**Five-inch freestyle FPV quadcopter**

**Who and why**
- For experienced pilots who fly acrobatics through goggles, film their flights and want a craft that arrives ready built.
- We are a start-up. The first pilots must fly this season, and their comments will change the next craft, so nothing may depend on long lead times or costly tooling.
- Nine craft a year. A premium product: low weight matters more than low cost.

**Flying**
- Full thrust of 19 N a rotor.
- At most 400 g without battery and action camera.
- At most 330 mm in length and in width, propellers turning.
- Camera angle for the pilot's view set by hand, from level to at least 40° up.

**What it must work with**
- Five-inch (127 mm) three-blade propellers, 5 mm bore.
- The pilot's six-cell lithium pack: 22.2 V, 200 g, 75 mm long, XT60 plug.
- An action camera of 60 g, 49 mm high and 27 to 28 mm deep, with its lens and front screen uncovered.
- Digital video at 5.8 GHz and a control link at 868 MHz.

**Use and abuse**
- Dry weather, 0 to 35 °C, grass and dust.
- Crashes belong to every session. The frame must survive a fall on grass that lands on one arm.
- A broken arm must be changed in the field with hand tools and no soldering.
- A craft lost in long grass must still be heard after its battery has been thrown off.

**Making**
- We have a small workshop with saws, lathes, mills and routers. Outside firms do printing, moulding, casting, sheet metal, laser cutting, coating and circuit boards; distributors and model shops supply the rest.

# The design

**What the brief fixes**

Take-off mass is 410 + 200 + 60 = 670 g. Four rotors of 19 N give 76 N, so the craft can pull 76 / 0.67 = 113 m/s², about 12 g. At that the battery presses on its seat with 23 N and the action camera with 7 N. Each arm carries 19 N at its motor.

**Design decisions**

1. **A squashed X, 212 mm between opposite motors.** The propellers turn level with the top plate, so the body must fit between them. Motors at ±81.8 mm across and ±67.4 mm along leave 2 mm between blade tips and body, and 8 mm between front and rear propellers. A square X with the same side gap needs a 231 mm diagonal, which makes each arm 10 mm longer for nothing.

2. **Four separate arms between two plates.** One cross-shaped piece would save screws, but one broken arm would then mean stripping the craft. Here each arm is held by two M3 screws, 7 and 28.5 mm from the centre, driven from below into nuts pressed in the middle plate. Thrust loads the outer screw's place with 19 × 99 / 21.5 = 87 N. All four arms have one outline; two lie upside down.

3. **Arms 5.5 mm thick and 9 mm wide, of carbon laminate.** The plates are of phenolic laminate, which cuts with ordinary cutters, doesn't conduct under open solder joints and doesn't screen the antennas. Arms of it would be too soft and too weak:
   - Taking 8 GPa, a phenolic arm would bend 19 × 77.5³ / (3 × 8,000 × 113) = 3 mm at full thrust. That would tip its rotor inward by about 1.2 mm, over half the gap to the body, and might upset the flight controller's tuning. Carbon laminate, taking 50 GPa, bends 0.5 mm and tips the rotor by 0.2 mm. At 4 mm thick it would bend 2.7 times as far.
   - Stress at the outer screw hole is 19 × 77.5 / 45 = 33 MPa at full thrust. At 100 MPa a phenolic arm would break under 58 N at its motor, less than a fall brings (see the check). Carbon laminate, taking 400 MPa with fibres along the arm, holds 400 × 45 / 77.5 = 232 N before the hole's notch is counted.
   - Carbon conducts, and the inner arm screws end 1 mm under the speed controller. The middle plate parts the arms from its solder joints, and a polyimide film on its underside covers the screws' tips. The arms pass 34 mm from the receiver's antenna.

4. **A 25 mm bay between bottom and top plate.** Two boards on 20 × 20 mm screws end 3.5 mm under the top plate, which leaves room for the front battery strap. The same height lets the 20 mm camera swing to 45°. Eight standoffs of 7075 aluminium hold the plates apart.

5. **Rotors driven directly.** The ideal power for 19 N through a 127 mm disc is 19^1.5 / √(2 × 1.225 × 0.0127) = 470 W. At 34,000 rpm that is 0.13 N m, and about 0.2 N m with a real propeller's losses. A 2406 motor of 2,050 rpm/V gives 4.66 mN m/A, so 0.21 N m at 45 A. Its lasting 0.07 N m is over three times the 0.02 N m of hovering. The shaft runs in two 4 × 9 × 4 mm ball bearings. Diagonal pairs turn alike, so their torques cancel.

6. **Camera tilt held by friction.** The camera hangs between two 1.5 mm plates on M2 screws: one pivot a side, and one in an arc slot 5.5 mm below it whose ends stop the tilt at 0 and 45°. The camera group weighs about 11 g and pulls with 1 N at 12 g. Whether tightened screws still hold that once their nylon washers creep is to be tested. A servo would add mass for a setting made on the ground.

7. **Printed nylon fittings.** Motor guards, chin bumper, lens guard, camera holder and tail mount are PA12, printed in powder. That needs no supports in crossing bores and hollows. Flexible filament would soften blows better. Nylon doesn't stretch, so the lens guard is a slit ring, the antennas are tied into saddles and a set screw holds the battery plug.

8. **Battery on top, under two straps.** It lies on a 3 mm rubber pad, clear of the screw heads. The rear strap sits in notches in the top plate, so it can't walk aft into the propellers.

9. **Power and signals.**
   - Four channels of 45 A draw 180 A at most, the XT60 plug's burst rating; it carries 60 A for good.
   - The speed controller is laid out for this frame, with motor pads along its sides and battery pads at the rear. A 1,000 µF capacitor lies close behind them.
   - The flight controller stands above it on silicone grommets, joined by eight wires.
   - Each motor's three leads lie in a flat sleeve tied to the arm. The camera's cable has slack for the tilt.
   - The buzzer has its own cell.

**Making, at nine a year**

- Arms: routed from 5.5 mm carbon laminate with diamond-cut carbide cutters, under water, which binds the harmful dust.
- Plates: routed from 2 and 1.5 mm phenolic laminate. Inner corners must admit the cutter. Arms and large plates are chamfered on both faces.
- Standoffs: turned from hexagon bar, tapped and anodised.
- Battery pad: laser-cut from self-adhesive EPDM sheet.
- Fittings: printed in nylon powder. Ten a craft pay for no mould.
- Boards: ordered etched and assembled.
- Bought: motors, propellers, camera, transmitter, receiver, antennas, buzzer, plug, straps, insulating film, current limiter and fasteners. Most frame screws are titanium, 43% lighter than steel.

**Assembly**

1. Press the nuts into the middle plate and lock the stack screws in it.
2. Lay the arms on the bottom plate, add the middle plate and drive the arm screws.
3. Fit chin bumper, standoffs, motor guards and motors; tie down the leads.
4. Fit transmitter, capacitor, receiver and buzzer, then lower the tail mount with plug and antennas over the rear standoffs.
5. Stick the insulating film under the speed controller, fit it and solder its leads while it lies open, then add the flight controller.
6. Drop in the camera between its plates and close the top plate.
7. Add pad and camera holder. Connect a battery, the first time through the current limiter. Test each motor's direction, unplug the battery, fit the propellers, then thread the straps.

To change an arm, cut two ties, undo four motor screws and two arm screws, and pull the arm outward. The motor stays soldered. Afterwards the battery is first connected through the limiter.

**Check against the brief**

- Thrust of 19 N a rotor: to be tested. The motor's 0.21 N m is only a twentieth over the estimated need, and whether the pack can feed 180 A isn't shown; a shortfall would need another motor or pack.
- Mass up to 400 g: missed. The estimate is 410 g: 388 g of pieces, of which motors and propellers are 151 g, about 14 g of wire and about 8 g of parts on the two boards. Some 10 g must come off. The camera holder and motor guards, 27 g together, are the first places to look, but how thin they may be in a crash has to be worked out. The model has no lighter ones.
- Size up to 330 mm: met, 291 wide and 262 long.
- Tilt to 40°: met, 0 to 45°, with 0.4 mm a side where the lens guard passes the top plate.
- Propellers and radio links: met, by M5 shafts and by 5.8 GHz and 868 MHz units.
- Battery: its seat, 75 mm long, and XT60 plug fit. The plug's hold is to be tested, since its set screw enters a recess only 0.4 mm deep.
- Action camera: to be tested. The holder is 49 mm high inside, with no play, and 26.6 mm deep at its grip, so the first print may need easing. Its front is notched for lens and screen; the camera's drawing must show both clear.
- Fall on one arm: to be tested. 670 g stopped at 10 g presses with 66 N, and an arm breaks under at most 232 N at its motor, which is a stop at 35 g. Across the middle the blow bends the frame with 66 × 67 = 4,400 N mm. The two plates, clamped 7.5 mm apart, take that with 590 N each, or 12 MPa over the 51 mm² between the holes. The notch at the arm's hole, and the clamp that keeps the plates from sliding, must be worked out before release.
- Arm changed in the field: met, with hex keys, a cutter, threadlocker, two new ties and the current limiter.
- Heard when lost: to be tested. The buzzer has its own cell, but how far it carries through long grass isn't known.
- Dry weather, 0 to 35 °C, grass and dust: to be tested. The boards are open to the propellers' wash and may need lacquer.
- Cost: not costed.
- Flying this season: not shown. Nothing needs a mould, but the boards' delivery times must be asked.

**Weak spots**

- The speed controller has no heat sink, so 45 A a channel is for seconds only. How many at 35 °C must be worked out.
- There is no fuse, and pulling the plug is the only way to cut the power. A short could start a fire, so a current limiter with XT60 plugs is to come with each craft, though the parts list lacks it yet, and after each build or repair the battery is first connected through it. It doesn't guard the craft in flight. That stays open: a fuse for 180 A bursts must be sought, or the buyer asked.
- The top plate has only 1.5 mm of laminate inside each front screw hole. If that fails in a crash test, the lens guard must be narrower to make room for more.

design.py (build123d, millimetres) builds the pieces and their assembly, and ends with product, the parts list, where each made piece names the folder of its shop programs. Its other words: bodies: what moves as one, the first standing still; joins: how the copies of a body hold; joints: a tree, each at 0 in the pose drawn; holds_by: the pair that keeps a setting, or hand, or load; stops: copies that meet at the end of a range; cables: drawn only; order: each copy with the way it comes from, and how far; show: about six seconds of the product at work; in_place: wound, tied or threaded where it sits; carries: the load of its use; yearly: how many are made in a year; spec: the ratings, loads, sizes and flows of such a product; drives: what moves each axis; tools: tool points with their payload; balances: it walks, flies, swims or balances. Part 1 of 2:

FILE: design.py
"""Five-inch freestyle FPV quadcopter. The nose points to -y; left and right are the aircraft's own, so its left is +x."""
from functools import cache
from math import atan2, cos, degrees, hypot, radians, sin, sqrt, tan

from build123d import *


# Outlines are lists of corners (x, y, radius); "half" outlines are mirrored about their middle line.

# Levels
PLATE_T, ARM_T, STANDOFF_L = 2, 5.5, 25
Z_BOTTOM = 2
Z_ARM = Z_BOTTOM + PLATE_T
Z_MIDDLE = Z_ARM + ARM_T
Z_DECK = Z_MIDDLE + PLATE_T
Z_TOP = Z_ARM + STANDOFF_L
Z_ROOF = Z_TOP + PLATE_T

# Holes
M2, M3, M5 = 2, 3, 5
M2_CLEAR, M3_CLEAR, M3_PRINTED, M3_TAP_DRILL = 2.2, 3.2, 3.4, 2.5
M3_SINK_D = 6.72  # ISO 10642 head
PRESS_NUT_HOLE, PRESS_NUT_D, PRESS_NUT_H, PRESS_NUT_SHANK = 4.2, 5.56, 1.5, 1.5  # standard M3 broaching nut
WASHER_D, WASHER_T = 7, 0.5  # ISO 7089 M3
PRINT_PLAY, PLUG_HOLE = 0.2, 3.2  # the hole passes a U.FL plug

# Arms, each measured along its own middle line from the centre of the frame
REACH, ARM_ANGLE = 212 / 2, 39.5
ARM_BEARINGS = (-ARM_ANGLE, 180 + ARM_ANGLE, 180 - ARM_ANGLE, ARM_ANGLE)  # front left, front right, rear right, rear left
ARM_SCREWS = (7, 28.5)
ARM_ROOT_W, ARM_ROOT_GAP, ARM_CHAMFER = 13, 0.15, 1
ARM_FLANK = [(31, ARM_ROOT_W / 2, 40), (46, 4.5, 60), (90, 4.5, 16), (100, 11.4, 4), (106, 8.4, 5), (112.5, 11, 4)]
ARM_TIP = (130, 0, 3)
MOTOR_HOLE_CIRCLE, SHAFT_OPENING = 16, 7  # standard 16 mm motor face, M3
MOTOR_SCREW_L, MOTOR_SCREW_REACH, MOTOR_WASHER_D = 10, 3, 6  # the tips stay 1 mm under the winding
MOTOR_WASHER_T = MOTOR_SCREW_L - ARM_T - MOTOR_SCREW_REACH

# Plates
PLATE_CHAMFER = 0.5
STANDOFFS = [(12.5, -71), (15, -29.5), (15, 26.5), (12.5, 73)]  # left side, nose to tail
STACK_PITCH, WIDE_STACK_PITCH = 20, 30.5  # standard 20 x 20 and 30.5 x 30.5 board patterns
BOTTOM_HALF = [(0, -71, 6), (11, -74.6, 4), (15.9, -74.6, 3.2), (15.9, -54, 40), (18.8, -34, 20), (18.8, -27, 3), (27, -23, 5), (27, -14, 5), (17, -5, 8),
               (17, 5, 8), (27, 14, 5), (27, 23, 5), (19, 27.5, 3), (18, 62, 30), (16.4, 77, 3.4), (0, 77, 0)]
BOTTOM_WINDOWS = [(0, -54, 13, 20), (0, -33, 14, 12), (0, 49, 11, 24), (0, 69.5, 12, 6)]  # x, y, width, length
MIDDLE_HALF = [(0, -19, 10), (19, -24.6, 5), (27, -23, 5), (27, -14, 5), (17, -5, 8), (17, 5, 8), (27, 14, 5), (27, 23, 4), (19, 23, 3), (12, 19.5, 5), (0, 19.5, 0)]
STRAP_NOTCH_X, STRAP_NOTCH_Y = 15.2, (29.7, 46.5)  # its shoulder keeps the rear strap out of the rear propellers
TOP_HALF = [(0, -53, 0), (9.4, -53, 4), (9.4, -74.6, 2.6), (15.9, -74.6, 3.2), (15.9, -62, 20), (18.6, -36, 30), (18.6, -24, 20), (17.5, -2, 40), (18.6, 24, 20),
            (18.6, STRAP_NOTCH_Y[0], 1.8), (STRAP_NOTCH_X, STRAP_NOTCH_Y[0], 1.3), (STRAP_NOTCH_X, STRAP_NOTCH_Y[1], 1.3), (17.8, STRAP_NOTCH_Y[1], 1), (16.2, 60, 40),
            (16.2, 76.7, 3.4), (7, 76.7, 4), (4, 74.5, 4), (0, 74.5, 0)]
TOP_WINDOWS = [(0, -40, 12, 14), (0, -9, 14, 20), (0, 19, 14, 22), (0, 42, 12, 14), (0, 62, 12, 14)]
WINDOW_R = 2.5
PAD_T, PAD_ENDS = 3, (-22, 53)  # it stands 1.35 over the screw heads, and is as long as a six-cell pack
PAD_HALF = [(0, PAD_ENDS[0], 0), (14, PAD_ENDS[0], 3), (14, 18, 3), (10.5, 22, 3), (10.5, 31, 3), (13.5, 35, 3), (13.5, PAD_ENDS[1], 3), (0, PAD_ENDS[1], 0)]

# Standoffs: hexagon bar with a turned waist
STANDOFF_AF, STANDOFF_WAIST, STANDOFF_END, STANDOFF_CHAMFER = 5.5, 4.4, 4, 0.3
STANDOFF_D, STANDOFF_TURNED_D = STANDOFF_AF / cos(radians(30)), 6.6  # over the corners; the waist runs out clear of them
STANDOFF_THREAD, STANDOFF_DRILL = 5.5, 7

# Flight camera and its plates
BAY_W, CAMERA_PLATE_T = 22, 1.5
PIVOT_Y, PIVOT_Z, TILT, TILT_MAX = -57.3, 17.5, 14, 45
LOCK_RADIUS = 5.5  # second screw, under the pivot
CAMERA_PLATE = [(-67, Z_ARM, 0), (-33.2, Z_ARM, 0), (-33.2, 9, 2), (-43.5, 13.5, 2), (-43.5, 19, 2), (-33.2, 23, 2), (-33.2, Z_TOP, 0), (-45, Z_TOP, 0),
                (-49, 23.5, 3), (-57, 26.5, 4), (-67, 26.5, 2)]
LOWER_TABS, UPPER_TABS, TAB_L, TAB_H, TAB_RELIEF = (-58, -40), (-39.5,), 6, 1.8, 1.6
TAB_SLOT_W, TAB_SLOT_L = 1.7, 6.9  # the round ends bear on the corners of the tab
CAMERA_W, CAMERA_FRONT, CAMERA_BACK, LENS_D, LENS_FRONT, CAMERA_THREAD = 20, 5, 11, 14, 15.5, 4
LENS_NECK_D, LENS_NECK_L = 12, 1.8  # the M12 barrel behind the lens's head
CAMERA_WASHER_D, CAMERA_WASHER_T = 4.5, (BAY_W - CAMERA_W) / 2
LENS_GUARD_D, LENS_GUARD_W, LENS_GUARD_BACK, LENS_GUARD_FRONT, LENS_GUARD_BEVEL, LENS_GUARD_CHIN = 21, 18, 8.5, 14.7, 1.8, 2
LENS_GUARD_BORE, LENS_GUARD_BARB, LENS_GUARD_SLIT = 13.8, 0.3, 0.8
LENS_KEY_W, LENS_KEY_T, LENS_KEY_END = 10, 1.4, 0.5  # a tongue under the camera's body keeps the guard from turning

# Motor guards, about the motor's axis: height, tip, half width, for each section
GUARD_SECTIONS = [(0, 18.5, 10.4), (1.5, 21.5, 11.3), (4, 24.4, 12.6), (8.5, 25.6, 12.8), (11, 24.8, 12.2), (12.4, 23, 11)]
GUARD_HEEL, GUARD_WALL_START, GUARD_BOW, GUARD_SINK_D = 0.5, 8, 7.5, 6.2
GUARD_SEAT = Z_ARM - MOTOR_WASHER_T

# Chin bumper
CHIN_HALF = [(0, -74.2, 3), (6.5, -77.4, 6), (17.3, -76.8, 4.5), (17.3, -66.5, 0), (0, -66.5, 0)]
CHIN_H, CHIN_ROUND, CHIN_PLAY = 6, 1.6, 1

# Action camera holder
BASE_HALF = [(0, -63.8, 1), (10.5, -76.6, 3), (16.4, -76.6, 4), (16.4, -60, 20), (19, -36, 30), (19, -25, 3.8), (0, -25, 0)]
BASE_T, BASE_SEAT, BASE_ROUND, BASE_SINK_D = 2.8, 2.4, 0.6, 6.2
BROW_W, BROW_H, BROW_BACK = 24, 2.4, -61.5  # the gable over the lens
SCOOP = [(0, 0, 0), (9.4, 0, 0), (9.4, -16.2, 0), (4, -17.4, 6), (0, -17.4, 0)]  # swept about the camera's pivot
BOLTS = [(-56.5, 39.2), (-36.7, 39.2)]  # y, z
FIN_W, FIN = 4.8, [(-62, Z_ROOF + 1, 0), (-32, Z_ROOF + 1, 0), (-32, 42.5, 2), (-50, 45, 8), (-62, 49.3, 1.5), (-66.6, 46.8, 1.5), (-66.6, 41.5, 3), (-62, 37, 0)]
FIN_SLOT = [(-68, Z_ROOF, 0), (-30, Z_ROOF, 0), (-30, 48, 0), (-56, 50, 0), (-68, 50, 0)]
CHEEK_W, CHEEKS = 24, [(-64, 55, 0), (-60, 46, 4), (-63.4, 39, 6), (-59.4, Z_ROOF + BASE_T + PRINT_PLAY, 2), (-32.6, Z_ROOF + BASE_T + PRINT_PLAY, 3), (-32.6, 41, 3), (-37, 45, 0)]
BAND_CORNER, BAND_LEAN = (-65.6, 55), 22  # lower front edge: y, z
BAND_W, BAND_H, BAND_DEPTH, BAND_WALL, BAND_R = 31.2, 53, 32, 2, 2.8
SCREEN_NOTCH = (-3.5, 14.6, 45.5, 1)  # inner edge, bottom, top, corner radius
LENS_NOTCH = (0.8, 17.5, BAND_H - BAND_WALL, 5)
LIP_R, LIP_AT = 1.3, 47.2
BAND_EDGE = 0.6  # chamfer round the notches and the mouths
GRIP_AT, GRIP_H, GRIP_L, GRIP_W, GRIP_RAMP, GRIP_FLANK = 28.5, 1.4, 2, 16, 6, 1.5

# Tail mount, battery plug and antennas
TAIL_W = 20
TAIL_SIDE = [(76.9, Z_ARM, 0), (87, Z_ARM, 0), (87, 9, 0), (84, 12.5, 1.5), (89.5, 15, 2), (89, 20, 2), (86, 21.3, 0), (86.8, 24.5, 0), (78.7, Z_TOP, 0), (76.9, Z_TOP, 0)]
TAIL_COLLAR_D, TAIL_COLLAR = 9.6, (12.5, 20)
TAIL_POST_W, TAIL_POST_FRONT = 22, STANDOFFS[-1][1] - TAIL_COLLAR_D / 2  # the post's grooves bear on the standoffs' ends
PLUG_TOP, PLUG_LEAN = (91.8, 42), 33  # y, z of the mouth
PLUG_W, PLUG_T, PLUG_L, PLUG_PITCH, PLUG_BEVEL = 15.6, 8.1, 16, 7.2, 2.4  # XT60
PLUG_PROUD, PLUG_WALL, PLUG_PIN_D, PLUG_CUP_D, PLUG_CUP_L = 7, 2.1, 3.5, 4.2, 3.5
PLUS_SIDE = 1  # XT60: the square end is plus, the bevelled end minus
PLUG_SCREW_AT, PLUG_SCREW_L, PLUG_RECESS, PLUG_BOSS_D, PLUG_BOSS_H = 12, 5, (2.6, 4, 0.4), 8, 2.5  # a set screw in the recess of the plug's bevelled end
INSERT_D, INSERT_L = 4, 4  # standard M3 heat-set insert
LEAD_WAY = (13, 8, 22.4, 82.5)  # width, height, level and end of the way for the battery leads, open upward through the post
ANTENNA_FOOT, ANTENNA_RISE = (79.2, 15.1), 33
ANTENNA_D, ANTENNA_STEM, ANTENNA_CAP_D, ANTENNA_CAP_L, ANTENNA_TUBE_D, ANTENNA_TUBE_L = 3.6, 43.5, 10.6, 15.5, 7.6, 15
FERRULE_D, FERRULE_L = 4.4, 1.5
DIPOLE_AT, DIPOLE_L, DIPOLE_D, DIPOLE_HUB_D, DIPOLE_HUB_L = (87, 7.3), 78, 1.6, 3.6, 14
DIPOLE_TUBE_D, DIPOLE_TUBE_L, DIPOLE_LEAD_SLANT = 6.4, 34, 15
SADDLE_L, DIPOLE_TIE_AT = 4.5, 14

# Motor, 2406: heights from its mounting face
MOTOR_D, MOTOR_SEAT, MOTOR_STUD = 30, 17.5, 14
MOTOR_FOOT_D, MOTOR_FOOT_T, MOTOR_TUBE_D = 25, 3.2, 11
BEARING_BORE, BEARING_D, BEARING_W, BEARING_SPLIT, BEARINGS_Z = 4, 9, 4, 5.6, (2.2, 9.5)  # 684ZZ
STATOR_D, STATOR_H, STATOR_Z, SLOTS, TOOTH_W = 24, 6, 6, 12, 2
COIL_IN, COIL_OUT, COIL_OVERHANG = 7, 10.8, 1.6
MAGNETS, AIR_GAP, MAGNET_T, MAGNET_H, MAGNET_ARC, FLUX_RING_T = 14, 0.15, 1.6, 7, 22, 0.65
BELL_BOTTOM, BELL_RIM, BELL_HUB_D, BELL_HUB_Z, BELL_SEAM = 4, 15.7, 11, 14.3, 13.6
SPOKE_PAIRS, SPOKE_W, SPOKE_SPREAD = 5, 1.3, 30  # each pair is a V that opens toward the rim
SHAFT_BORE, END_SCREW_D, END_SCREW_L, END_WASHER_T = 2, 2.5, 4, 0.5

# Propellers: radius, chord, blade angle, leading edge's offset and height, thickness
HUB_D, HUB_H = 13, 6.5
BLADE = [(4.5, 8, 36, 3.2, 6, 1.6), (9, 10, 34, 4.2, 6.2, 1.5), (15, 13, 31, 5.6, 6.5, 1.3), (23, 15, 28, 6.6, 6.7, 1.2), (33, 14, 24, 6.6, 6.5, 1.1),
         (44, 11.4, 21, 5.6, 5.9, 0.9), (54, 8.2, 18, 3.9, 5.2, 0.8), (60, 5.6, 16, 2.3, 4.7, 0.7), (63.4, 2.6, 15, 0.4, 4.2, 0.5)]
BLADE_BEARINGS = (93, 88, 97, 93)
PROP_NUT_AF, PROP_NUT_FLANGE, PROP_NUT_H, PROP_NUT_INSERT_D = 8, 11, 6.8, 6.2

# Motor leads on the arms
LEAD_D, SLEEVE_WALL, SLEEVE_START, SLEEVE_END = 1.7, 0.4, 40.5, 92
SLEEVE_BEND_R, SLEEVE_RISE, SLEEVE_RAMP = 9, 34, 7  # it climbs over the middle plate to the speed controller
SLEEVE_W, SLEEVE_H = 3 * LEAD_D + 2 * SLEEVE_WALL + 0.3, LEAD_D + 2 * SLEEVE_WALL + 0.1
RED_TIE_AT, BLACK_TIE_AT, TIE_W, TIE_T, TIE_HEAD = 42.5, 83, 2.5, 0.8, (4, 3.2, 2.8)

# Boards
BOARD_T, BOARD_HOLE, NUT_H, NUT_AF, STACK_NUT_H, NYLON_NUT_H = 1.6, 4, 2.4, 5.5, 1.5, 1.8
GROMMET_D, GROMMET_SHORT, GROMMET_LONG = 5.6, 1.5, 2
STACK_SCREW_L = 16  # the stack ends 3.5 under the top plate: the front strap passes over it, and a USB-C plug under the strap
Z_ESC = Z_DECK + WASHER_T + STACK_NUT_H + GROMMET_SHORT
Z_FC = Z_ESC + BOARD_T + 2 * GROMMET_LONG
ESC_W, ESC_FRONT, ESC_BACK, ESC_SLOT = 35, -22, 23, (1.3, 16.8)  # the slot parts the battery pads: half width, end
ESC_HALF = [(0, ESC_FRONT, 0), (ESC_W / 2, ESC_FRONT, 2), (ESC_W / 2, ESC_BACK, 2), (ESC_SLOT[0], ESC_BACK, 0.5), (*ESC_SLOT, 1.1), (0, ESC_SLOT[1], 0)]
ESC_PHASE_X, ESC_PHASE_Y = 15.7, (3.4, 7.5, 12)  # motor pads, mirrored into all four corners
ESC_BATTERY_PAD, ESC_BATTERY_LAND = (4.8, 19.8), 5.4  # 4.2 apart; plus lies on the plug's plus side
ESC_CAPACITOR_PADS = [(9.4, 21.4), (13, 21.4)]  # plus, minus
INSULATION = (30, 14, 0.15)  # film between the grommets, over the tips of the inner arm screws
FC_HALF = [(0, -17, 0), (15.5, -17, 2), (15.5, 17, 2), (0, 17, 0)]
SOCKET_PITCH, SOCKET_AXIS, HARNESS_WAYS = 1, 1.5, 8  # JST SH; height of the mouth's middle over the board
ESC_SOCKET, FC_SOCKET, VIDEO_SOCKET, RECEIVER_SOCKET = (0, ESC_FRONT + 0.5), (0, -16.5), (0, 16.5), (-15, 0)  # mouths
BUZZER_PADS = [(8.6, -15.2), (10.8, -15.2), (13, -15.2)]  # 5 V, ground, signal

# Units in the bays
VTX_Y, VTX_W, VTX_L, VTX_H, VTX_PAD_T, VTX_SLOT, VTX_THREAD = 49, 29, 30, 13, 1.5, 3, 3.5
Z_VTX = Z_ARM + VTX_PAD_T
VTX_POST_D, VTX_HEAD_D, VTX_HEAD_H = 4, 3.4, 1
UFL_AT, UFL_D, UFL_H = (8.5, 4), 2, 1.25  # U.FL socket on the transmitter's lid, open to a finger from above
CAPACITOR_D, CAPACITOR_L, CAPACITOR_PITCH, CAPACITOR_AT = 12.5, 20, 5, (-1.2, 27.6)
RECEIVER, RECEIVER_AT, FOAM_T = (10, 18, 4), (-9.6, 49), 2  # foam keeps the transmitter's heat off it
Z_RECEIVER = Z_VTX + VTX_H + FOAM_T
BUZZER, BUZZER_AT, SOUNDER_D = (10, 19, 5), (0, -37), 9  # behind the camera, where its cell stays cool

# Battery straps, as (x, z): the middle line from under the top plate to the flap's tip, the buckle's two bars, the heel that leads to it, the closed hook and loop
STRAP_W, STRAP_T, BUCKLE_WIRE, FLAP_T, HOOKS_T = 16, 1.2, 1.6, 1, 3
SEAM_INSET, SEAM_W, SEAM_DEPTH = 1.5, 0.5, 0.3
STRAPS_Y = (2, sum(STRAP_NOTCH_Y) / 2)
FRONT_STRAP = [(17, 28.4), (20.5, 28.8), (23.8, 31), (25.4, 35.5), (22.6, 41), (15, 44.6), (4, 45.8), (-8, 44.4), (-19, 40.2), (-26.6, 33.6), (-30, 27), (-34, 20.6), (-39.6, 16.8),
               (-43.6, 21), (-43.4, 28), (-39, 36.2), (-31, 42.6), (-19, 46.8), (-6, 48.6), (8, 49), (19, 47.8), (28, 45.6)]
FRONT_BUCKLE, FRONT_HEEL, FRONT_HOOKS = [(-24, 29.9), (-32.8, 31)], [(-16.5, 28.4), (-18.3, 28.9), (-18.8, 30.8), (-20.4, 31.8), (-23, 30.9)], [(-3, 47), (4, 47.4), (11, 47.1)]
REAR_STRAP = [(14, 28.4), (15.9, 28.8), (17, 30.8), (18.6, 34.2), (19.8, 38.4), (17.8, 43), (11, 46.6), (0, 49), (-11, 50), (-21, 48.2), (-28, 43.6), (-32, 38.8), (-36.4, 35.2),
              (-40.4, 36.4), (-40.2, 41), (-36.6, 45.6), (-29.4, 50), (-19, 53), (-7, 53.2), (4, 51.4), (15, 48.4), (26.5, 43.6)]
REAR_BUCKLE, REAR_HEEL, REAR_HOOKS = [(-25.6, 37.8), (-34, 42.8)], [(-13.6, 28.4), (-15.9, 28.8), (-17.1, 31), (-19.8, 34.2), (-24.3, 36.9)], [(-8, 51.6), (2, 50.2), (11, 48.1)]


def rounded(corners, plane=Plane.XY):
    """The face inside a list of corners, each rounded by its radius."""
    ends = []
    for before, (x, y, r), after in zip(corners[-1:] + corners[:-1], corners, corners[1:] + corners[:1]):
        p = Vector(x, y)
        a, b = (Vector(*before[:2]) - p).normalized(), (Vector(*after[:2]) - p).normalized()
        half = radians(a.get_angle(b)) / 2
        ends.append((p + a * (r / tan(half)), p + (a + b).normalized() * (r / sin(half) - r), p + b * (r / tan(half))) if r else (p, None, p))
    edges = []
    for (start, middle, end), following in zip(ends, ends[1:] + ends[:1]):
        if middle:
            edges.append(Edge.make_three_point_arc(start, middle, end))
        edges.append(Edge.make_line(end, following[0]))
    return plane * Face(Wire(edges))


def both_sides(half):
    """A whole outline from its left half, which starts and ends on the middle line."""
    whole = half + [(-x, y, r) for x, y, r in half[-2:0:-1]]
    return [c for c in whole if c[0] or c[2]]


def mirrored(points):
    return [(side * x, y) for x, y in points for side in (1, -1)]


def square(pitch, y=0):
    return mirrored([(pitch / 2, y - pitch / 2), (pitch / 2, y + pitch / 2)])


def polar(radius, angle):
    return radius * cos(radians(angle)), radius * sin(radians(angle))


def flat_rims(part, sides=(0, -1)):
    """The outer edges of a plate's lower and upper face."""
    return [e for side in sides for e in part.faces().sort_by(Axis.Z)[side].outer_wire().edges()]


ARM_SCREW_PLACES = [polar(r, a) for a in ARM_BEARINGS for r in ARM_SCREWS]
MOTOR_HOLES = [polar(MOTOR_HOLE_CIRCLE / 2, a) for a in (45, -45, 135, -135)]  # the outer pair first
CAMERA_PLATE_X = (BAY_W + CAMERA_PLATE_T) / 2
ACROSS = Plane.YZ  # side outlines: y and z
BAND_PLANE = Plane((0, *BAND_CORNER), (1, 0, 0), (0, *polar(1, 90 - BAND_LEAN)))
PLUG_PLANE = Plane((0, *PLUG_TOP), (1, 0, 0), (0, *polar(1, 90 - PLUG_LEAN)))
PLUG_SCREW_PLANE = Plane(PLUG_PLANE.from_local_coords((-TAIL_W / 2 - PLUG_BOSS_H, 0, -PLUG_SCREW_AT)), PLUG_PLANE.y_dir, (-1, 0, 0))
ANTENNA_PLANE = Plane((0, *ANTENNA_FOOT), (-1, 0, 0), (0, *polar(1, ANTENNA_RISE)))
DIPOLE_PLANE = Plane((0, *DIPOLE_AT), (0, 0, -1), (1, 0, 0))  # its y points to the tail
DIPOLE_LEAD_PLANE = Plane((0, *DIPOLE_AT), (0, 0, 1), (*polar(1, -90 - DIPOLE_LEAD_SLANT), 0))


def arm_outline():
    """The root is a wedge that meets its three neighbours; arms on the other diagonal lie upside down."""
    half = ARM_ROOT_W / 2
    return rounded([(ARM_ROOT_GAP, 0, 1.5), (ARM_ROOT_GAP + half / tan(radians(ARM_ANGLE)), -half, 2), *[(u, -v, r) for u, v, r in ARM_FLANK], ARM_TIP,
                    *ARM_FLANK[::-1], (ARM_ROOT_GAP + half * tan(radians(ARM_ANGLE)), half, 2)])


def make_arm():
    with BuildPart() as arm:
        extrude(arm_outline(), ARM_T, dir=(0, 0, 1))
        chamfer(flat_rims(arm), ARM_CHAMFER)
        with Locations([(u, 0) for u in ARM_SCREWS] + [(REACH + u, v) for u, v in MOTOR_HOLES]):
            Hole(M3_CLEAR / 2)
        with Locations((REACH, 0)):
            Hole(SHAFT_OPENING / 2)
    return arm.part


def cut_outs(windows, tabs):
    """A plate's lightening windows, and its slots for the camera plates' tabs."""
    with BuildSketch() as holes:
        for x, y, width, length in windows:
            with Locations((x, y)):
                RectangleRounded(width, length, WINDOW_R)
        with Locations(mirrored([(CAMERA_PLATE_X, y) for y in tabs])):
            SlotOverall(TAB_SLOT_L, TAB_SLOT_W, rotation=90)
    return holes.sketch


def make_bottom_plate():
    with BuildPart() as plate:
        extrude(rounded(both_sides(BOTTOM_HALF)), PLATE_T, dir=(0, 0, 1))
        chamfer(flat_rims(plate), PLATE_CHAMFER)
        extrude(cut_outs(BOTTOM_WINDOWS, LOWER_TABS), PLATE_T, mode=Mode.SUBTRACT)
        with BuildSketch():
            with Locations(square(STACK_PITCH, VTX_Y)):
                SlotCenterToCenter(VTX_SLOT, M2_CLEAR, rotation=90)  # the transmitter's 20 x 20 mount
        extrude(amount=PLATE_T, mode=Mode.SUBTRACT)
        with Locations(mirrored(STANDOFFS) + ARM_SCREW_PLACES):
            Hole(M3_CLEAR / 2)
    return plate.part


def make_middle_plate():
    with BuildPart() as plate:
        extrude(rounded(both_sides(MIDDLE_HALF)), PLATE_T, dir=(0, 0, 1))
        chamfer(flat_rims(plate), PLATE_CHAMFER)
        with Locations(ARM_SCREW_PLACES):
            Hole(PRESS_NUT_HOLE / 2)
        with Locations(square(WIDE_STACK_PITCH)):
            Hole(M3_CLEAR / 2)
        with Locations(-Plane.XY), Locations(square(STACK_PITCH)):  # the arms cover the stack screws' heads
            CounterSinkHole(M3_CLEAR / 2, M3_SINK_D / 2, counter_sink_angle=90)
    return plate.part


def make_top_plate():
    with BuildPart() as plate:
        extrude(rounded(both_sides(TOP_HALF)), PLATE_T, dir=(0, 0, 1))
        chamfer(flat_rims(plate), PLATE_CHAMFER)
        extrude(cut_outs(TOP_WINDOWS, UPPER_TABS), PLATE_T, mode=Mode.SUBTRACT)
        with Locations(mirrored(STANDOFFS)):
            Hole(M3_CLEAR / 2)
    return plate.part


def make_camera_plate():
    """Lies flat: its x is the frame's y, its y the frame's z."""
    with BuildPart() as plate:
        with BuildSketch():
            add(rounded(CAMERA_PLATE))
            for tabs, level, way in ((LOWER_TABS, Z_ARM, -1), (UPPER_TABS, Z_TOP, 1)):
                with Locations([(y, level + way * TAB_H / 2) for y in tabs]):
                    Rectangle(TAB_L, TAB_H)
                with Locations([(y + side * (TAB_L + TAB_RELIEF) / 2, level) for y in tabs for side in (1, -1)]):
                    Circle(TAB_RELIEF / 2, mode=Mode.SUBTRACT)  # clears the cutter's radius from the tab's root
            with Locations((PIVOT_Y, PIVOT_Z)):
                Circle(M2_CLEAR / 2, mode=Mode.SUBTRACT)
            spare = degrees((M2_CLEAR - M2) / 2 / LOCK_RADIUS)
            way = [Vector(PIVOT_Y, PIVOT_Z) + polar(LOCK_RADIUS, -90 - a) for a in (spare, TILT_MAX / 2, TILT_MAX - spare)]
            SlotArc(Edge.make_three_point_arc(*way), M2_CLEAR, mode=Mode.SUBTRACT)  # its ends stop the tilt
        extrude(amount=CAMERA_PLATE_T)
    return plate.part


def make_standoff():
    r, c = STANDOFF_TURNED_D / 2, STANDOFF_CHAMFER
    face, point = STANDOFF_D / 2 - c, M3_TAP_DRILL / 2 / tan(radians(59))
    with BuildPart() as standoff:
        with BuildSketch(Plane.XZ):
            with BuildLine():
                for end, way in ((0, 1), (STANDOFF_L, -1)):
                    Polyline([(x, end + way * z) for x, z in [(r, STANDOFF_END), (r, r - face), (face, 0), (M3 / 2 + c, 0), (M3 / 2, c), (M3 / 2, STANDOFF_THREAD), (M3_TAP_DRILL / 2, STANDOFF_THREAD),
                                                              (M3_TAP_DRILL / 2, STANDOFF_DRILL), (0, STANDOFF_DRILL + point), (0, STANDOFF_L / 2)]])
                ThreePointArc((r, STANDOFF_END), (STANDOFF_WAIST / 2, STANDOFF_L / 2), (r, STANDOFF_L - STANDOFF_END))
            make_face()
        revolve(axis=Axis.Z)
        with BuildSketch():
            RegularPolygon(STANDOFF_AF / 2, 6, major_radius=False)
        extrude(amount=STANDOFF_L, mode=Mode.INTERSECT)
    return standoff.part


def make_battery_pad():
    with BuildPart() as pad:
        extrude(rounded(both_sides(PAD_HALF)), PAD_T, dir=(0, 0, 1))
        with BuildSketch():
            for x, y, width, length in TOP_WINDOWS[1:-1]:
                with Locations((x, y)):
                    RectangleRounded(width, length, WINDOW_R)
        extrude(amount=PAD_T, mode=Mode.SUBTRACT)
    return pad.part


# Printed fittings
def guard_section(z, tip, half):
    flank = [(GUARD_HEEL, half - 1.5, 0), (GUARD_WALL_START - 2, half, 3), (tip - GUARD_BOW, half - 1.2, 6)]
    return rounded([*[(u, -v, r) for u, v, r in flank], (tip + 1, 0, 4), *flank[::-1]], Plane.XY.offset(z))


def make_motor_guard():
    """A bow that cups the arm's tip, on a sole under the two outer motor screws."""
    top = GUARD_SECTIONS[-1][0]
    with BuildPart() as guard:
        loft([guard_section(*row) for row in GUARD_SECTIONS])
        with BuildSketch(Plane.XZ):  # the wall starts behind the screws and leans outward
            Polygon((-1, Z_ARM), (GUARD_WALL_START, Z_ARM), (GUARD_WALL_START + 0.5, Z_MIDDLE - 1), (GUARD_WALL_START + 4, top + 1), (-1, top + 1), align=None)
        extrude(amount=MOTOR_D, both=True, mode=Mode.SUBTRACT)
        with BuildSketch(Plane.XY.offset(Z_ARM)):
            with Locations((-REACH, 0)):
                add(arm_outline())
            offset(amount=PRINT_PLAY)
        extrude(amount=ARM_T + PRINT_PLAY, dir=(0, 0, 1), mode=Mode.SUBTRACT)
        with Locations((0, 0, Z_MIDDLE - 1)):
            Cylinder(MOTOR_FOOT_D / 2 + 1.5, top, align=(Align.CENTER, Align.CENTER, Align.MIN), mode=Mode.SUBTRACT)
        Hole(SHAFT_OPENING / 2 - 0.5)
        with Locations(-Plane.XY), Locations(MOTOR_HOLES[:2]):
            CounterBoreHole(M3_PRINTED / 2, GUARD_SINK_D / 2, GUARD_SEAT)
    return guard.part


def make_chin_bumper():
    x, y = STANDOFFS[0]
    with BuildPart() as chin:
        extrude(rounded(both_sides(CHIN_HALF)), CHIN_H, dir=(0, 0, 1))
        fillet([e for e in flat_rims(chin, [-1]) if e.center().Y < CHIN_HALF[-1][1] - 0.1], CHIN_ROUND)
        chamfer([e for e in flat_rims(chin, [0]) if e.center().Y < CHIN_HALF[-1][1] - 0.1], CHIN_ROUND / 2)
        with BuildSketch(Plane.XY.offset(Z_BOTTOM)):  # pocket for the bottom plate's nose
            add(rounded(both_sides(BOTTOM_HALF)))
            offset(amount=PRINT_PLAY)
        extrude(amount=PLATE_T + PRINT_PLAY, dir=(0, 0, 1), mode=Mode.SUBTRACT)
        with BuildSketch(Plane.XY.offset(Z_ARM)):  # the upper lip stays in front of standoffs and camera
            with Locations(mirrored([(x, y)])):
                Circle(STANDOFF_D / 2 + PRINT_PLAY)
            with Locations((0, y + 5)):
                Rectangle(2 * x + STANDOFF_D + 2 * PRINT_PLAY, 10)
        extrude(amount=CHIN_H, mode=Mode.SUBTRACT)
        with BuildSketch(Plane.XZ.offset(-PIVOT_Y)):  # hollow in the lip for the lens guard's chin at level tilt
            with Locations((0, PIVOT_Z - LENS_GUARD_CHIN)):
                Circle(LENS_GUARD_D / 2 + CHIN_PLAY)
        extrude(amount=LENS_GUARD_FRONT, mode=Mode.SUBTRACT)
        with Locations(-Plane.XY), Locations(mirrored([(x, -y)])):
            CounterSinkHole(M3_PRINTED / 2, M3_SINK_D / 2, depth=Z_BOTTOM + 0.1, counter_sink_angle=90)
    return chin.part


def make_lens_guard():
    """Along the lens's axis, from the camera's pivot; two flats pass between the front standoffs."""
    with BuildPart() as ring:
        with BuildSketch(Plane.XY.offset(LENS_GUARD_BACK)):
            with Locations((0, -LENS_GUARD_CHIN / 2)):
                SlotCenterToCenter(LENS_GUARD_CHIN, LENS_GUARD_D, rotation=90)
        extrude(amount=LENS_GUARD_FRONT - LENS_GUARD_BACK)
        chamfer(flat_rims(ring, [-1]), LENS_GUARD_BEVEL)
        chamfer(flat_rims(ring, [0]), LENS_GUARD_BEVEL / 2)
        with BuildSketch(Plane.XY.offset(LENS_KEY_END)):
            with Locations((0, -CAMERA_W / 2)):
                Rectangle(LENS_KEY_W, LENS_KEY_T, align=(Align.CENTER, Align.MAX))
        extrude(amount=LENS_GUARD_BACK + LENS_GUARD_BEVEL - LENS_KEY_END)
        with BuildSketch(Plane.XZ):  # the bead snaps behind the lens's head
            bore, bead, catch = LENS_GUARD_BORE / 2, LENS_D / 2 - LENS_GUARD_BARB, LENS_GUARD_BACK + LENS_NECK_L
            Polygon((0, LENS_GUARD_BACK), (LENS_D / 2, LENS_GUARD_BACK), (bead, catch - 0.6), (bead, catch), (bore, catch), (bore, LENS_FRONT), (0, LENS_FRONT), align=None)
        revolve(axis=Axis.Z, mode=Mode.SUBTRACT)
        Box(LENS_GUARD_D, LENS_GUARD_SLIT, 4 * LENS_FRONT, align=(Align.MAX, Align.CENTER, Align.CENTER), mode=Mode.SUBTRACT)  # in a flat, behind a standoff
        Box(LENS_GUARD_W, 2 * LENS_GUARD_D, 4 * LENS_FRONT, mode=Mode.INTERSECT)
    return ring.part


def make_holder_base():
    low = Z_ROOF + BASE_T - BASE_ROUND
    with BuildPart() as brow:
        with BuildSketch(Plane.XZ.offset(-BROW_BACK)):
            Polygon((-BROW_W / 2, low), (BROW_W / 2, low), (0, low + BASE_ROUND + BROW_H), align=None)
        extrude(amount=20)
        extrude(rounded(both_sides(BASE_HALF), Plane.XY.offset(Z_ROOF)), 10, dir=(0, 0, 1), mode=Mode.INTERSECT)
    with BuildPart() as base:
        extrude(rounded(both_sides(BASE_HALF), Plane.XY.offset(Z_ROOF)), BASE_T, dir=(0, 0, 1))
        chamfer(flat_rims(base, [-1]), BASE_ROUND)
        add(brow.part)
        with Locations((0, BROW_BACK, Z_ROOF)):  # window under the holder's cheeks
            Box(2 * SCOOP[1][0], 10, 2 * BASE_T, align=(Align.CENTER, Align.MIN, Align.MIN), mode=Mode.SUBTRACT)
        extrude(rounded(FIN, ACROSS), FIN_W / 2, both=True)
        with Locations([(x, y, Z_ROOF + BASE_T + BROW_H) for x, y in mirrored(STANDOFFS[:2])]):
            CounterBoreHole(M3_PRINTED / 2, BASE_SINK_D / 2, BASE_T + BROW_H - BASE_SEAT)
        with BuildSketch(ACROSS):
            with Locations(BOLTS):
                Circle(M3_PRINTED / 2)
        extrude(amount=FIN_W, both=True, mode=Mode.SUBTRACT)
        with BuildSketch(Plane.XY.offset(PIVOT_Z)):  # hollow for the lens guard as it tilts up
            with Locations((0, PIVOT_Y)):
                add(rounded(both_sides(SCOOP)))
        revolve(axis=Axis((0, PIVOT_Y, PIVOT_Z), (-1, 0, 0)), revolution_arc=110, mode=Mode.SUBTRACT)
    return base.part


def make_camera_holder():
    """An open-sided band on two cheeks that clasp the base's fin. An action camera 49 high and 27 to 28 deep slides in from the left until its lens housing meets the bar."""
    side = Plane(BAND_PLANE.origin, BAND_PLANE.y_dir, (1, 0, 0))
    front = Plane(BAND_PLANE.origin, (1, 0, 0), -BAND_PLANE.y_dir)
    with BuildPart() as holder:
        extrude(rounded(CHEEKS, ACROSS), CHEEK_W / 2, both=True)
        extrude(rounded(FIN_SLOT, ACROSS), FIN_W / 2 + PRINT_PLAY, both=True, mode=Mode.SUBTRACT)
        with BuildSketch(side):
            RectangleRounded(BAND_DEPTH, BAND_H, BAND_R, align=Align.MIN)
            with Locations((LIP_R - 0.8, LIP_AT)):
                Circle(LIP_R)  # a bead stiffens the lip over the screen
        extrude(amount=BAND_W / 2, both=True)
        with BuildSketch(side):
            with Locations((BAND_WALL, BAND_WALL)):
                RectangleRounded(BAND_DEPTH - 2 * BAND_WALL, BAND_H - 2 * BAND_WALL, BAND_R - BAND_WALL / 2, align=Align.MIN)
        extrude(amount=BAND_W, both=True, mode=Mode.SUBTRACT)
        for way in (1, -1):  # lead-in at both mouths
            for depth, grow in ((BAND_W / 2 - BAND_EDGE, 0), (BAND_W / 2, BAND_EDGE)):
                with BuildSketch(side.offset(way * depth)):
                    with Locations((BAND_DEPTH / 2, BAND_H / 2)):
                        RectangleRounded(BAND_DEPTH - 2 * (BAND_WALL - grow), BAND_H - 2 * (BAND_WALL - grow), BAND_R - BAND_WALL / 2 + grow)
            loft(mode=Mode.SUBTRACT)
        for rise, width, length in ((0, GRIP_W + 2 * GRIP_RAMP, GRIP_L + 2 * GRIP_FLANK), (GRIP_H, GRIP_W, GRIP_L)):
            with BuildSketch(front.offset(BAND_WALL - BAND_DEPTH + rise)):
                with Locations((0, GRIP_AT)):
                    RectangleRounded(width, length, length / 3)
        loft()
        for way, (edge, low, high, r) in ((-1, SCREEN_NOTCH), (1, LENS_NOTCH)):
            for depth, grow in ((LIP_R, BAND_EDGE), (0, BAND_EDGE), (-BAND_EDGE, 0), (-BAND_WALL - BAND_R, 0)):
                with BuildSketch(front.offset(depth)):
                    with Locations((edge + way * BAND_W / 2, (low + high) / 2)):
                        RectangleRounded(BAND_W + 2 * grow, high - low + 2 * grow, r + grow)
            loft(ruled=True, mode=Mode.SUBTRACT)
        with BuildSketch(ACROSS):
            with Locations(BOLTS):
                Circle(M3_PRINTED / 2)
        extrude(amount=CHEEK_W, both=True, mode=Mode.SUBTRACT)
    return holder.part


def plug_section(grow=0):
    """XT60: the two corners at the minus end, toward -x, are bevelled, so that it mates one way only."""
    w, t, b = PLUG_W / 2 + grow, PLUG_T / 2 + grow, PLUG_BEVEL
    return [(b - w, -t, 0.5), (w, -t, 0.5), (w, t, 0.5), (b - w, t, 0.5), (-w, t - b, 0.5), (-w, b - t, 0.5)]


def saddle(plane, d):
    """Half a disc, with its flat side toward the plane's +y."""
    arc = Edge.make_three_point_arc((-d / 2, 0), (0, -d / 2), (d / 2, 0))
    return plane * Face(Wire([arc, Edge.make_line(arc @ 1, arc @ 0)]))


def make_tail_mount():
    """Slid down over the rear standoffs and shut in by the top plate; it carries the battery plug and both antennas."""
    x, y = STANDOFFS[-1]
    low, high = TAIL_COLLAR
    way_w, way_h, way_z, way_end = LEAD_WAY
    with BuildPart() as tail:
        extrude(rounded(TAIL_SIDE, ACROSS), TAIL_W / 2, both=True)
        with BuildSketch(Plane.XY.offset(Z_ARM)):  # the post stands between the plates
            with Locations((0, y)):
                Rectangle(TAIL_POST_W, TAIL_COLLAR_D)
        extrude(amount=STANDOFF_L)
        with BuildSketch(Plane.XY.offset(low)):
            with Locations((0, y)):
                SlotCenterToCenter(2 * x, TAIL_COLLAR_D)
        extrude(amount=high - low)
        with BuildSketch(PLUG_PLANE.offset(-PLUG_PROUD)):
            RectangleRounded(TAIL_W, PLUG_T + 2 * PLUG_WALL, 1.2)
        extrude(amount=PLUG_PROUD - PLUG_L - PLUG_WALL)
        with BuildSketch(PLUG_SCREW_PLANE):
            Circle(PLUG_BOSS_D / 2)
        extrude(amount=-PLUG_BOSS_H - 1)
        with BuildSketch(ANTENNA_PLANE):
            Circle(ANTENNA_TUBE_D / 2)
        extrude(amount=ANTENNA_TUBE_L)
        extrude(saddle(ANTENNA_PLANE, ANTENNA_TUBE_D), ANTENNA_TUBE_L + SADDLE_L, dir=ANTENNA_PLANE.z_dir)
        extrude(saddle(DIPOLE_PLANE, DIPOLE_TUBE_D), DIPOLE_TUBE_L / 2, both=True)
        with Locations(mirrored([(x, y)])):
            Hole((STANDOFF_D + PRINT_PLAY) / 2)
        with Locations((0, TAIL_SIDE[0][0], Z_TOP)):  # room for the top plate
            Box(2 * TAIL_W, 10, 10, align=(Align.CENTER, Align.MAX, Align.MIN), mode=Mode.SUBTRACT)
        extrude(rounded(plug_section(PRINT_PLAY), PLUG_PLANE), -PLUG_L, dir=PLUG_PLANE.z_dir, mode=Mode.SUBTRACT)
        with BuildSketch(PLUG_PLANE.offset(-PLUG_L)):  # the plug's shoulder stays round the leads
            RectangleRounded(way_w, 5.5, 2)
        extrude(amount=-6, mode=Mode.SUBTRACT)
        with BuildSketch(Plane.XZ.offset(-way_end)):
            with Locations((0, way_z)):
                RectangleRounded(way_w, way_h, 2)
        extrude(amount=way_end - TAIL_POST_FRONT, mode=Mode.SUBTRACT)
        with Locations((0, TAIL_SIDE[0][0], way_z)):
            Box(way_w, TAIL_COLLAR_D, way_h, align=(Align.CENTER, Align.MAX, Align.MIN), mode=Mode.SUBTRACT)
        with BuildSketch(PLUG_SCREW_PLANE):
            Circle(INSERT_D / 2)
        extrude(amount=-TAIL_W / 2, mode=Mode.SUBTRACT)
        for d, length in ((ANTENNA_D + PRINT_PLAY, ANTENNA_TUBE_L + SADDLE_L), (PLUG_HOLE, -ANTENNA_TUBE_L)):
            with BuildSketch(ANTENNA_PLANE):
                Circle(d / 2)
            extrude(amount=length, mode=Mode.SUBTRACT)
        for d, length in ((DIPOLE_HUB_D + PRINT_PLAY, DIPOLE_HUB_L + 2 * PRINT_PLAY), (DIPOLE_D + PRINT_PLAY, DIPOLE_TUBE_L)):
            with BuildSketch(DIPOLE_PLANE):
                Circle(d / 2)
            extrude(amount=length / 2, both=True, mode=Mode.SUBTRACT)
        with BuildSketch(DIPOLE_LEAD_PLANE):  # way for the receiver's coaxial lead
            Circle(PLUG_HOLE / 2)
        extrude(amount=TAIL_W + 2, mode=Mode.SUBTRACT)
    return tail.part


def make_transmitter_pad():
    with BuildPart() as pad:
        with BuildSketch():
            RectangleRounded(VTX_W + 1, VTX_L, WINDOW_R)
            RectangleRounded(*BOTTOM_WINDOWS[2][2:], WINDOW_R, mode=Mode.SUBTRACT)  # air reaches the heat sink
            with Locations(square(STACK_PITCH)):
                Circle(M2_CLEAR / 2 + 0.1, mode=Mode.SUBTRACT)
        extrude(amount=VTX_PAD_T)
    return pad.part


# Boards
def board(half):
    with BuildPart() as blank:
        extrude(rounded(both_sides(half)), BOARD_T, dir=(0, 0, 1))
        with Locations(square(STACK_PITCH)):
            Hole(BOARD_HOLE / 2)
    return blank.part


def make_speed_controller():
    return board(ESC_HALF)


def make_insulating_film():
    """Sticks to the speed controller's underside."""
    with BuildPart() as film:
        Box(*INSULATION, align=(Align.CENTER, Align.CENTER, Align.MAX))
    return film.part


def make_flight_controller():
    return board(FC_HALF)


# The bought motor, piece by piece
def turned(profile):
    """A solid of revolution about z from (radius, height) points."""
    with BuildPart() as part:
        with BuildSketch(Plane.XZ):
            Polygon(*profile, align=None)
        revolve(axis=Axis.Z)
    return part.part


def ring(bore, outside, low, high):
    return turned([(bore / 2, low), (outside / 2, low), (outside / 2, high), (bore / 2, high)])


MAGNET_R = STATOR_D / 2 + AIR_GAP
FLUX_RING_R = MAGNET_R + MAGNET_T
MAGNET_Z = STATOR_Z + (STATOR_H - MAGNET_H) / 2
TUBE_TOP = BEARINGS_Z[1] + BEARING_W


def make_motor_base():
    with BuildPart() as base:
        with BuildSketch():
            for angle in (45, 135):
                Rectangle(MOTOR_FOOT_D, 5, rotation=angle)
            Circle(MOTOR_FOOT_D / 2, mode=Mode.INTERSECT)
            Circle(MOTOR_TUBE_D / 2 + 0.5)
        extrude(amount=MOTOR_FOOT_T)
        Cylinder(MOTOR_TUBE_D / 2, TUBE_TOP, align=(Align.CENTER, Align.CENTER, Align.MIN))
        Hole(BEARING_D / 2 - 0.7)  # the shoulder between the bearings
        Cylinder(BEARING_D / 2, 2 * (BEARINGS_Z[0] + BEARING_W), mode=Mode.SUBTRACT)
        with Locations((0, 0, TUBE_TOP)):
            Cylinder(BEARING_D / 2, 2 * BEARING_W, mode=Mode.SUBTRACT)
        with Locations(MOTOR_HOLES):
            Hole(M3 / 2)
    return base.part


def make_stator():
    with BuildPart() as stator:
        with BuildSketch(Plane.XY.offset(STATOR_Z)):
            Circle(STATOR_D / 2)
            Circle(COIL_OUT + 0.4, mode=Mode.SUBTRACT)
            with PolarLocations(STATOR_D / 2, SLOTS, 180 / SLOTS):
                Rectangle(3, 1.4, mode=Mode.SUBTRACT)  # slot openings between the pole shoes
            with PolarLocations((COIL_IN + COIL_OUT) / 2, SLOTS):
                Rectangle(COIL_OUT - COIL_IN + 1.4, TOOTH_W)
            Circle(COIL_IN - 0.2)
            Circle(MOTOR_TUBE_D / 2, mode=Mode.SUBTRACT)
        extrude(amount=STATOR_H)
    return stator.part


def make_winding():
    """Twelve coils, joined under the stator by their end connections."""
    with BuildPart() as coil:
        for r in (COIL_IN, COIL_OUT):
            with BuildSketch(Plane.YZ.offset(r)):
                with Locations((0, STATOR_Z + STATOR_H / 2)):
                    RectangleRounded(2 * r * tan(radians(180 / SLOTS)) - 0.3, STATOR_H + 2 * COIL_OVERHANG, 1.4)
        loft()
        with Locations((COIL_IN, 0, STATOR_Z + STATOR_H / 2)):
            Box(STATOR_D, TOOTH_W, STATOR_H, mode=Mode.SUBTRACT)
    with BuildPart() as winding:
        with PolarLocations(0, SLOTS):
            add(coil.part)
        add(ring(2 * COIL_IN - 1.6, 2 * COIL_IN + 1.6, STATOR_Z - COIL_OVERHANG - 0.4, STATOR_Z - 0.8))
    return winding.part


def make_bell():
    r, hub, inner = MOTOR_D / 2, BELL_HUB_D / 2, FLUX_RING_R + FLUX_RING_T
    ring_top = MAGNET_Z + MAGNET_H + 0.5
    with BuildPart() as bell:
        add(turned([(BEARING_BORE / 2, BELL_HUB_Z), (hub, BELL_HUB_Z), (hub + 1, MOTOR_SEAT - 2.3), (FLUX_RING_R - 0.8, BELL_RIM - 1.4), (FLUX_RING_R - 0.3, ring_top), (inner, ring_top),
                    (inner, BELL_BOTTOM), (r - 0.3, BELL_BOTTOM), (r, BELL_BOTTOM + 0.5), (r, BELL_RIM - 1.2), (r - 1, BELL_RIM), (r - 2, BELL_RIM), (hub + 0.5, MOTOR_SEAT - 0.6),
                    (hub, MOTOR_SEAT), (BEARING_BORE / 2, MOTOR_SEAT)]))
        add(ring(MOTOR_D - 0.5, MOTOR_D + 1, BELL_SEAM, BELL_SEAM + 0.4), mode=Mode.SUBTRACT)
        with BuildSketch() as pair:
            for side in (1, -1):
                SlotArc(Edge.make_line((hub - 1, 0), polar(r - 1.5, side * SPOKE_SPREAD)), SPOKE_W)
        with BuildSketch(Plane.XY.offset(ring_top)) as windows:
            Circle(r - 2.2)
            Circle(hub + 0.7, mode=Mode.SUBTRACT)
            with PolarLocations(0, SPOKE_PAIRS):
                add(pair.sketch, mode=Mode.SUBTRACT)
            fillet(windows.vertices(), 0.3)
        extrude(windows.sketch, MOTOR_SEAT, dir=(0, 0, 1), mode=Mode.SUBTRACT)
    return bell.part


def make_flux_ring():
    return ring(2 * FLUX_RING_R, 2 * (FLUX_RING_R + FLUX_RING_T), BELL_BOTTOM, MAGNET_Z + MAGNET_H + 0.5)


def make_magnet():
    with BuildPart() as magnet:
        with BuildSketch(Plane.XZ):
            with Locations((MAGNET_R, MAGNET_Z)):
                Rectangle(MAGNET_T, MAGNET_H, align=Align.MIN)
        revolve(axis=Axis.Z, revolution_arc=MAGNET_ARC)
    return magnet.part


def make_motor_shaft():
    low, top, r = BEARINGS_Z[0], MOTOR_SEAT + MOTOR_STUD, BEARING_BORE / 2
    return turned([(END_SCREW_D / 2, low), (r - 0.2, low), (r, low + 0.2), (r, MOTOR_SEAT), (M5 / 2, MOTOR_SEAT), (M5 / 2, top - 0.5), (M5 / 2 - 0.5, top), (SHAFT_BORE / 2, top),
                   (SHAFT_BORE / 2, low + END_SCREW_L + 1), (END_SCREW_D / 2, low + END_SCREW_L + 1)])


def make_bearing_outer():
    """The outer ring with its two shields and the balls between them."""
    return ring(BEARING_SPLIT + 0.1, BEARING_D, 0, BEARING_W)


def make_bearing_inner():
    return ring(BEARING_BORE, BEARING_SPLIT, 0, BEARING_W)


def make_o_ring():
    """4 x 1, as squeezed between bell and bearing."""
    with BuildPart() as seal:
        with BuildSketch(Plane.XZ):
            with Locations((BEARING_BORE / 2, TUBE_TOP)):
                RectangleRounded(0.8, BELL_HUB_Z - TUBE_TOP, 0.25, align=Align.MIN)
        revolve(axis=Axis.Z)
    return seal.part


def make_end_washer():
    return ring(END_SCREW_D + 0.1, BEARING_SPLIT - 0.1, BEARINGS_Z[0] - END_WASHER_T, BEARINGS_Z[0])

def make_propeller(hand):
    """hand 1 turns anticlockwise seen from above, -1 clockwise."""
    sections = []
    for r, chord, angle, lead, height, thick in BLADE:
        nose, along = Vector(r, hand * lead, height), Vector(0, -hand * cos(radians(angle)), -sin(radians(angle)))
        up = Vector(0, -hand * sin(radians(angle)), cos(radians(angle)))
        back, face = ([nose + along * (s * chord) + up * (t * thick) for s, t in side] for side in
                      ([(0, 0), (0.1, 0.42), (0.35, 0.75), (0.7, 0.5), (1, 0)], [(1, -0.25), (0.7, -0.1), (0.35, -0.25), (0.1, -0.35), (0, -0.25)]))
        sections.append(Wire([Edge.make_spline(back), Edge.make_line(back[-1], face[0]), Edge.make_spline(face), Edge.make_line(face[-1], back[0])]))
    with BuildPart() as propeller:
        Cylinder(HUB_D / 2, HUB_H, align=(Align.CENTER, Align.CENTER, Align.MIN))
        with PolarLocations(0, 3):
            add(Solid.make_loft(sections))
        Hole(M5 / 2 + 0.03)
    return propeller.part


def make_propeller_nut():
    with BuildPart() as nut:
        with BuildSketch():
            RegularPolygon(PROP_NUT_AF / 2, 6, major_radius=False)
        extrude(amount=PROP_NUT_H - 2)
        add(turned([(0, 0), (PROP_NUT_FLANGE / 2, 0), (PROP_NUT_FLANGE / 2, 0.8), (PROP_NUT_AF / 2 - 0.1, 1.8), (PROP_NUT_AF / 2 - 0.1, PROP_NUT_H - 0.7),
                    (PROP_NUT_AF / 2 - 0.8, PROP_NUT_H), (0, PROP_NUT_H)]))
        Hole(M5 / 2)
        with Locations((0, 0, PROP_NUT_H)):  # the crown is rolled over the nylon ring
            Cylinder(PROP_NUT_INSERT_D / 2, 0.8, mode=Mode.SUBTRACT)
    return nut.part


# Other bought units
def make_flight_camera():
    """The lens looks along +z; the pivot screws enter along x at the origin."""
    half = CAMERA_W / 2
    with BuildPart() as camera:
        extrude(rounded([(-half, CAMERA_FRONT, 1.5), (-half, -5, 3), (-7, -CAMERA_BACK, 1), (7, -CAMERA_BACK, 1), (half, -5, 3), (half, CAMERA_FRONT, 1.5)], ACROSS), half, both=True)
        add(turned([(0, CAMERA_FRONT), (LENS_D / 2 + 1, CAMERA_FRONT), (LENS_D / 2 + 1, LENS_GUARD_BACK), (LENS_NECK_D / 2, LENS_GUARD_BACK),
                    (LENS_NECK_D / 2, LENS_GUARD_BACK + LENS_NECK_L), (LENS_D / 2, LENS_GUARD_BACK + LENS_NECK_L), (LENS_D / 2, LENS_FRONT - 0.6),
                    (LENS_D / 2 - 0.6, LENS_FRONT), (4.2, LENS_FRONT), (3.8, LENS_FRONT - 0.7), (2.2, LENS_FRONT - 0.2), (0, LENS_FRONT)]))
        for side in (1, -1):
            with BuildSketch(ACROSS.offset(side * half)):
                with Locations((0, 0), (-LOCK_RADIUS, 0)):
                    Circle(M2 / 2)
            extrude(amount=-side * CAMERA_THREAD, mode=Mode.SUBTRACT)
    return camera.part


def make_video_transmitter():
    """Two boards between three finned shells, with a screwed post at each corner."""
    upright = (Align.CENTER, Align.CENTER, Align.MIN)
    with BuildPart() as unit:
        with BuildSketch():
            RectangleRounded(VTX_W - 4.4, VTX_L - 3, 2)
        extrude(amount=VTX_H)
        for level, thick in ((0, 2.6), (4, 1), (6.2, 2), (9.2, 1), (11.2, VTX_H - 11.2)):
            with BuildSketch(Plane.XY.offset(level)):
                RectangleRounded(VTX_W - 2, VTX_L - 0.6, 3)
            extrude(amount=thick)
        with GridLocations(VTX_W - VTX_POST_D, VTX_L - VTX_POST_D, 2, 2):
            Cylinder(VTX_POST_D / 2, VTX_H, align=upright)
            Cylinder(VTX_HEAD_D / 2, VTX_H + VTX_HEAD_H, align=upright)
            with Locations((0, 0, VTX_H + VTX_HEAD_H)):
                Cylinder(VTX_HEAD_D / 5, VTX_HEAD_H, mode=Mode.SUBTRACT)
        with Locations((*UFL_AT, VTX_H)):
            Cylinder(UFL_D / 2, UFL_H, align=upright)
        with Locations(square(STACK_PITCH)):
            Cylinder(M2 / 2, 2 * VTX_THREAD, mode=Mode.SUBTRACT)
    return unit.part


def make_video_antenna():
    with BuildPart() as antenna:
        with Locations((0, 0, ANTENNA_STEM)):
            Cylinder(ANTENNA_CAP_D / 2, ANTENNA_CAP_L, align=(Align.CENTER, Align.CENTER, Align.MIN))
        fillet(antenna.edges().filter_by(GeomType.CIRCLE), 2.5)
        Cylinder(ANTENNA_D / 2, ANTENNA_STEM, align=(Align.CENTER, Align.CENTER, Align.MIN))
        with Locations((0, 0, ANTENNA_STEM)):
            Cylinder(FERRULE_D / 2, FERRULE_L, align=(Align.CENTER, Align.CENTER, Align.MAX))
    return antenna.part


def make_receiver_antenna():
    with BuildPart() as antenna:
        Cylinder(DIPOLE_D / 2, DIPOLE_L, rotation=(0, 90, 0))
        Cylinder(DIPOLE_HUB_D / 2, DIPOLE_HUB_L, rotation=(0, 90, 0))
    return antenna.part


def make_battery_plug():
    with BuildPart() as plug:
        extrude(rounded(plug_section()), PLUG_L, dir=(0, 0, -1))
        extrude(rounded(plug_section(-0.8)), PLUG_L / 2, dir=(0, 0, -1), mode=Mode.SUBTRACT)
        with GridLocations(PLUG_PITCH, 0, 2, 1):
            Hole(PLUG_PIN_D / 2)
        with Locations((-PLUG_W / 2, 0, -PLUG_SCREW_AT)):
            Box(2 * PLUG_RECESS[2], *PLUG_RECESS[:2], mode=Mode.SUBTRACT)
    return plug.part


def make_plug_pin():
    """Its solder cup takes a 12 AWG lead."""
    r, cup, end = PLUG_PIN_D / 2, PLUG_CUP_D / 2, -PLUG_L - PLUG_CUP_L
    return turned([(0, -0.8), (1.2, -0.8), (r, -1.5), (r, -PLUG_L), (cup, -PLUG_L), (cup, end), (cup - 0.5, end), (cup - 0.5, -PLUG_L - 0.5), (0, -PLUG_L - 0.5)])


def make_capacitor():
    with BuildPart() as can:
        Cylinder(CAPACITOR_D / 2, CAPACITOR_L, rotation=(0, 90, 0))
        fillet(can.edges().filter_by(GeomType.CIRCLE), 0.8)
    return can.part


def make_receiver():
    with BuildPart() as unit:
        Box(*RECEIVER, align=(Align.CENTER, Align.CENTER, Align.MIN))
        fillet(unit.edges().filter_by(Axis.Y), 1)
    return unit.part


def make_foam_tape():
    with BuildPart() as tape:
        Box(*RECEIVER[:2], FOAM_T, align=(Align.CENTER, Align.CENTER, Align.MAX))
    return tape.part


def make_buzzer():
    """Cell and board in a sleeve, with the sounder on top."""
    with BuildPart() as unit:
        Box(*BUZZER, align=(Align.CENTER, Align.CENTER, Align.MIN))
        fillet(unit.edges().filter_by(Axis.Y), 1)
        with Locations((0, -4, BUZZER[2])):
            Cylinder(SOUNDER_D / 2, 3.6, align=(Align.CENTER, Align.CENTER, Align.MIN))
        with Locations((0, -4, BUZZER[2] + 3.6)):
            Cylinder(1, 3, mode=Mode.SUBTRACT)
    return unit.part


def make_grommet():
    """The board lies on z = 0, over the short flange."""
    r, neck, top = GROMMET_D / 2, BOARD_HOLE / 2, BOARD_T + GROMMET_LONG
    return turned([(M3 / 2, -GROMMET_SHORT), (r, -GROMMET_SHORT), (r, 0), (neck, 0), (neck, BOARD_T), (r, BOARD_T), (r, top), (M3 / 2, top)])


def sleeve_line():
    """The sleeve's middle line over the arm's upper face, from the motor inward."""
    bend = [Vector(SLEEVE_START - SLEEVE_BEND_R * sin(radians(a)), 0, SLEEVE_H / 2 + SLEEVE_BEND_R * (1 - cos(radians(a)))) for a in (0, SLEEVE_RISE / 2, SLEEVE_RISE)]
    run, rise = polar(SLEEVE_RAMP, SLEEVE_RISE)
    return Wire([Edge.make_line((SLEEVE_END, 0, SLEEVE_H / 2), bend[0]), Edge.make_three_point_arc(*bend), Edge.make_line(bend[-1], bend[-1] + (-run, 0, rise))])


def make_lead_sleeve():
    with BuildPart() as sleeve:
        with BuildSketch(ACROSS.offset(SLEEVE_END)):
            with Locations((0, SLEEVE_H / 2)):
                SlotOverall(SLEEVE_W, SLEEVE_H)
                SlotOverall(SLEEVE_W - 2 * SLEEVE_WALL, SLEEVE_H - 2 * SLEEVE_WALL, mode=Mode.SUBTRACT)
        sweep(path=sleeve_line())
    return sleeve.part


def make_cable_tie(half):
    """Drawn tight round an arm of that half width and the sleeve on it; the head is at +y."""
    top, c = ARM_T + SLEEVE_H, ARM_CHAMFER
    loop = both_sides([(0, 0, 0), (half - c + 0.1, 0, 0.2), (half, c - 0.1, 0.2), (half, ARM_T, 2), (SLEEVE_W / 2, top, 1.3), (0, top, 0)])
    with BuildPart() as tie:
        with BuildSketch(ACROSS):
            add(rounded(loop))
            offset(amount=TIE_T)
        extrude(amount=TIE_W / 2, both=True)
        with Locations((0, half + TIE_HEAD[1] / 2 - 0.4, ARM_T)):
            Box(*TIE_HEAD)
            Box(TIE_W + 0.3, 1, TIE_HEAD[2], mode=Mode.SUBTRACT)
        extrude(rounded(loop, ACROSS), TIE_W, both=True, mode=Mode.SUBTRACT)
    return tie.part
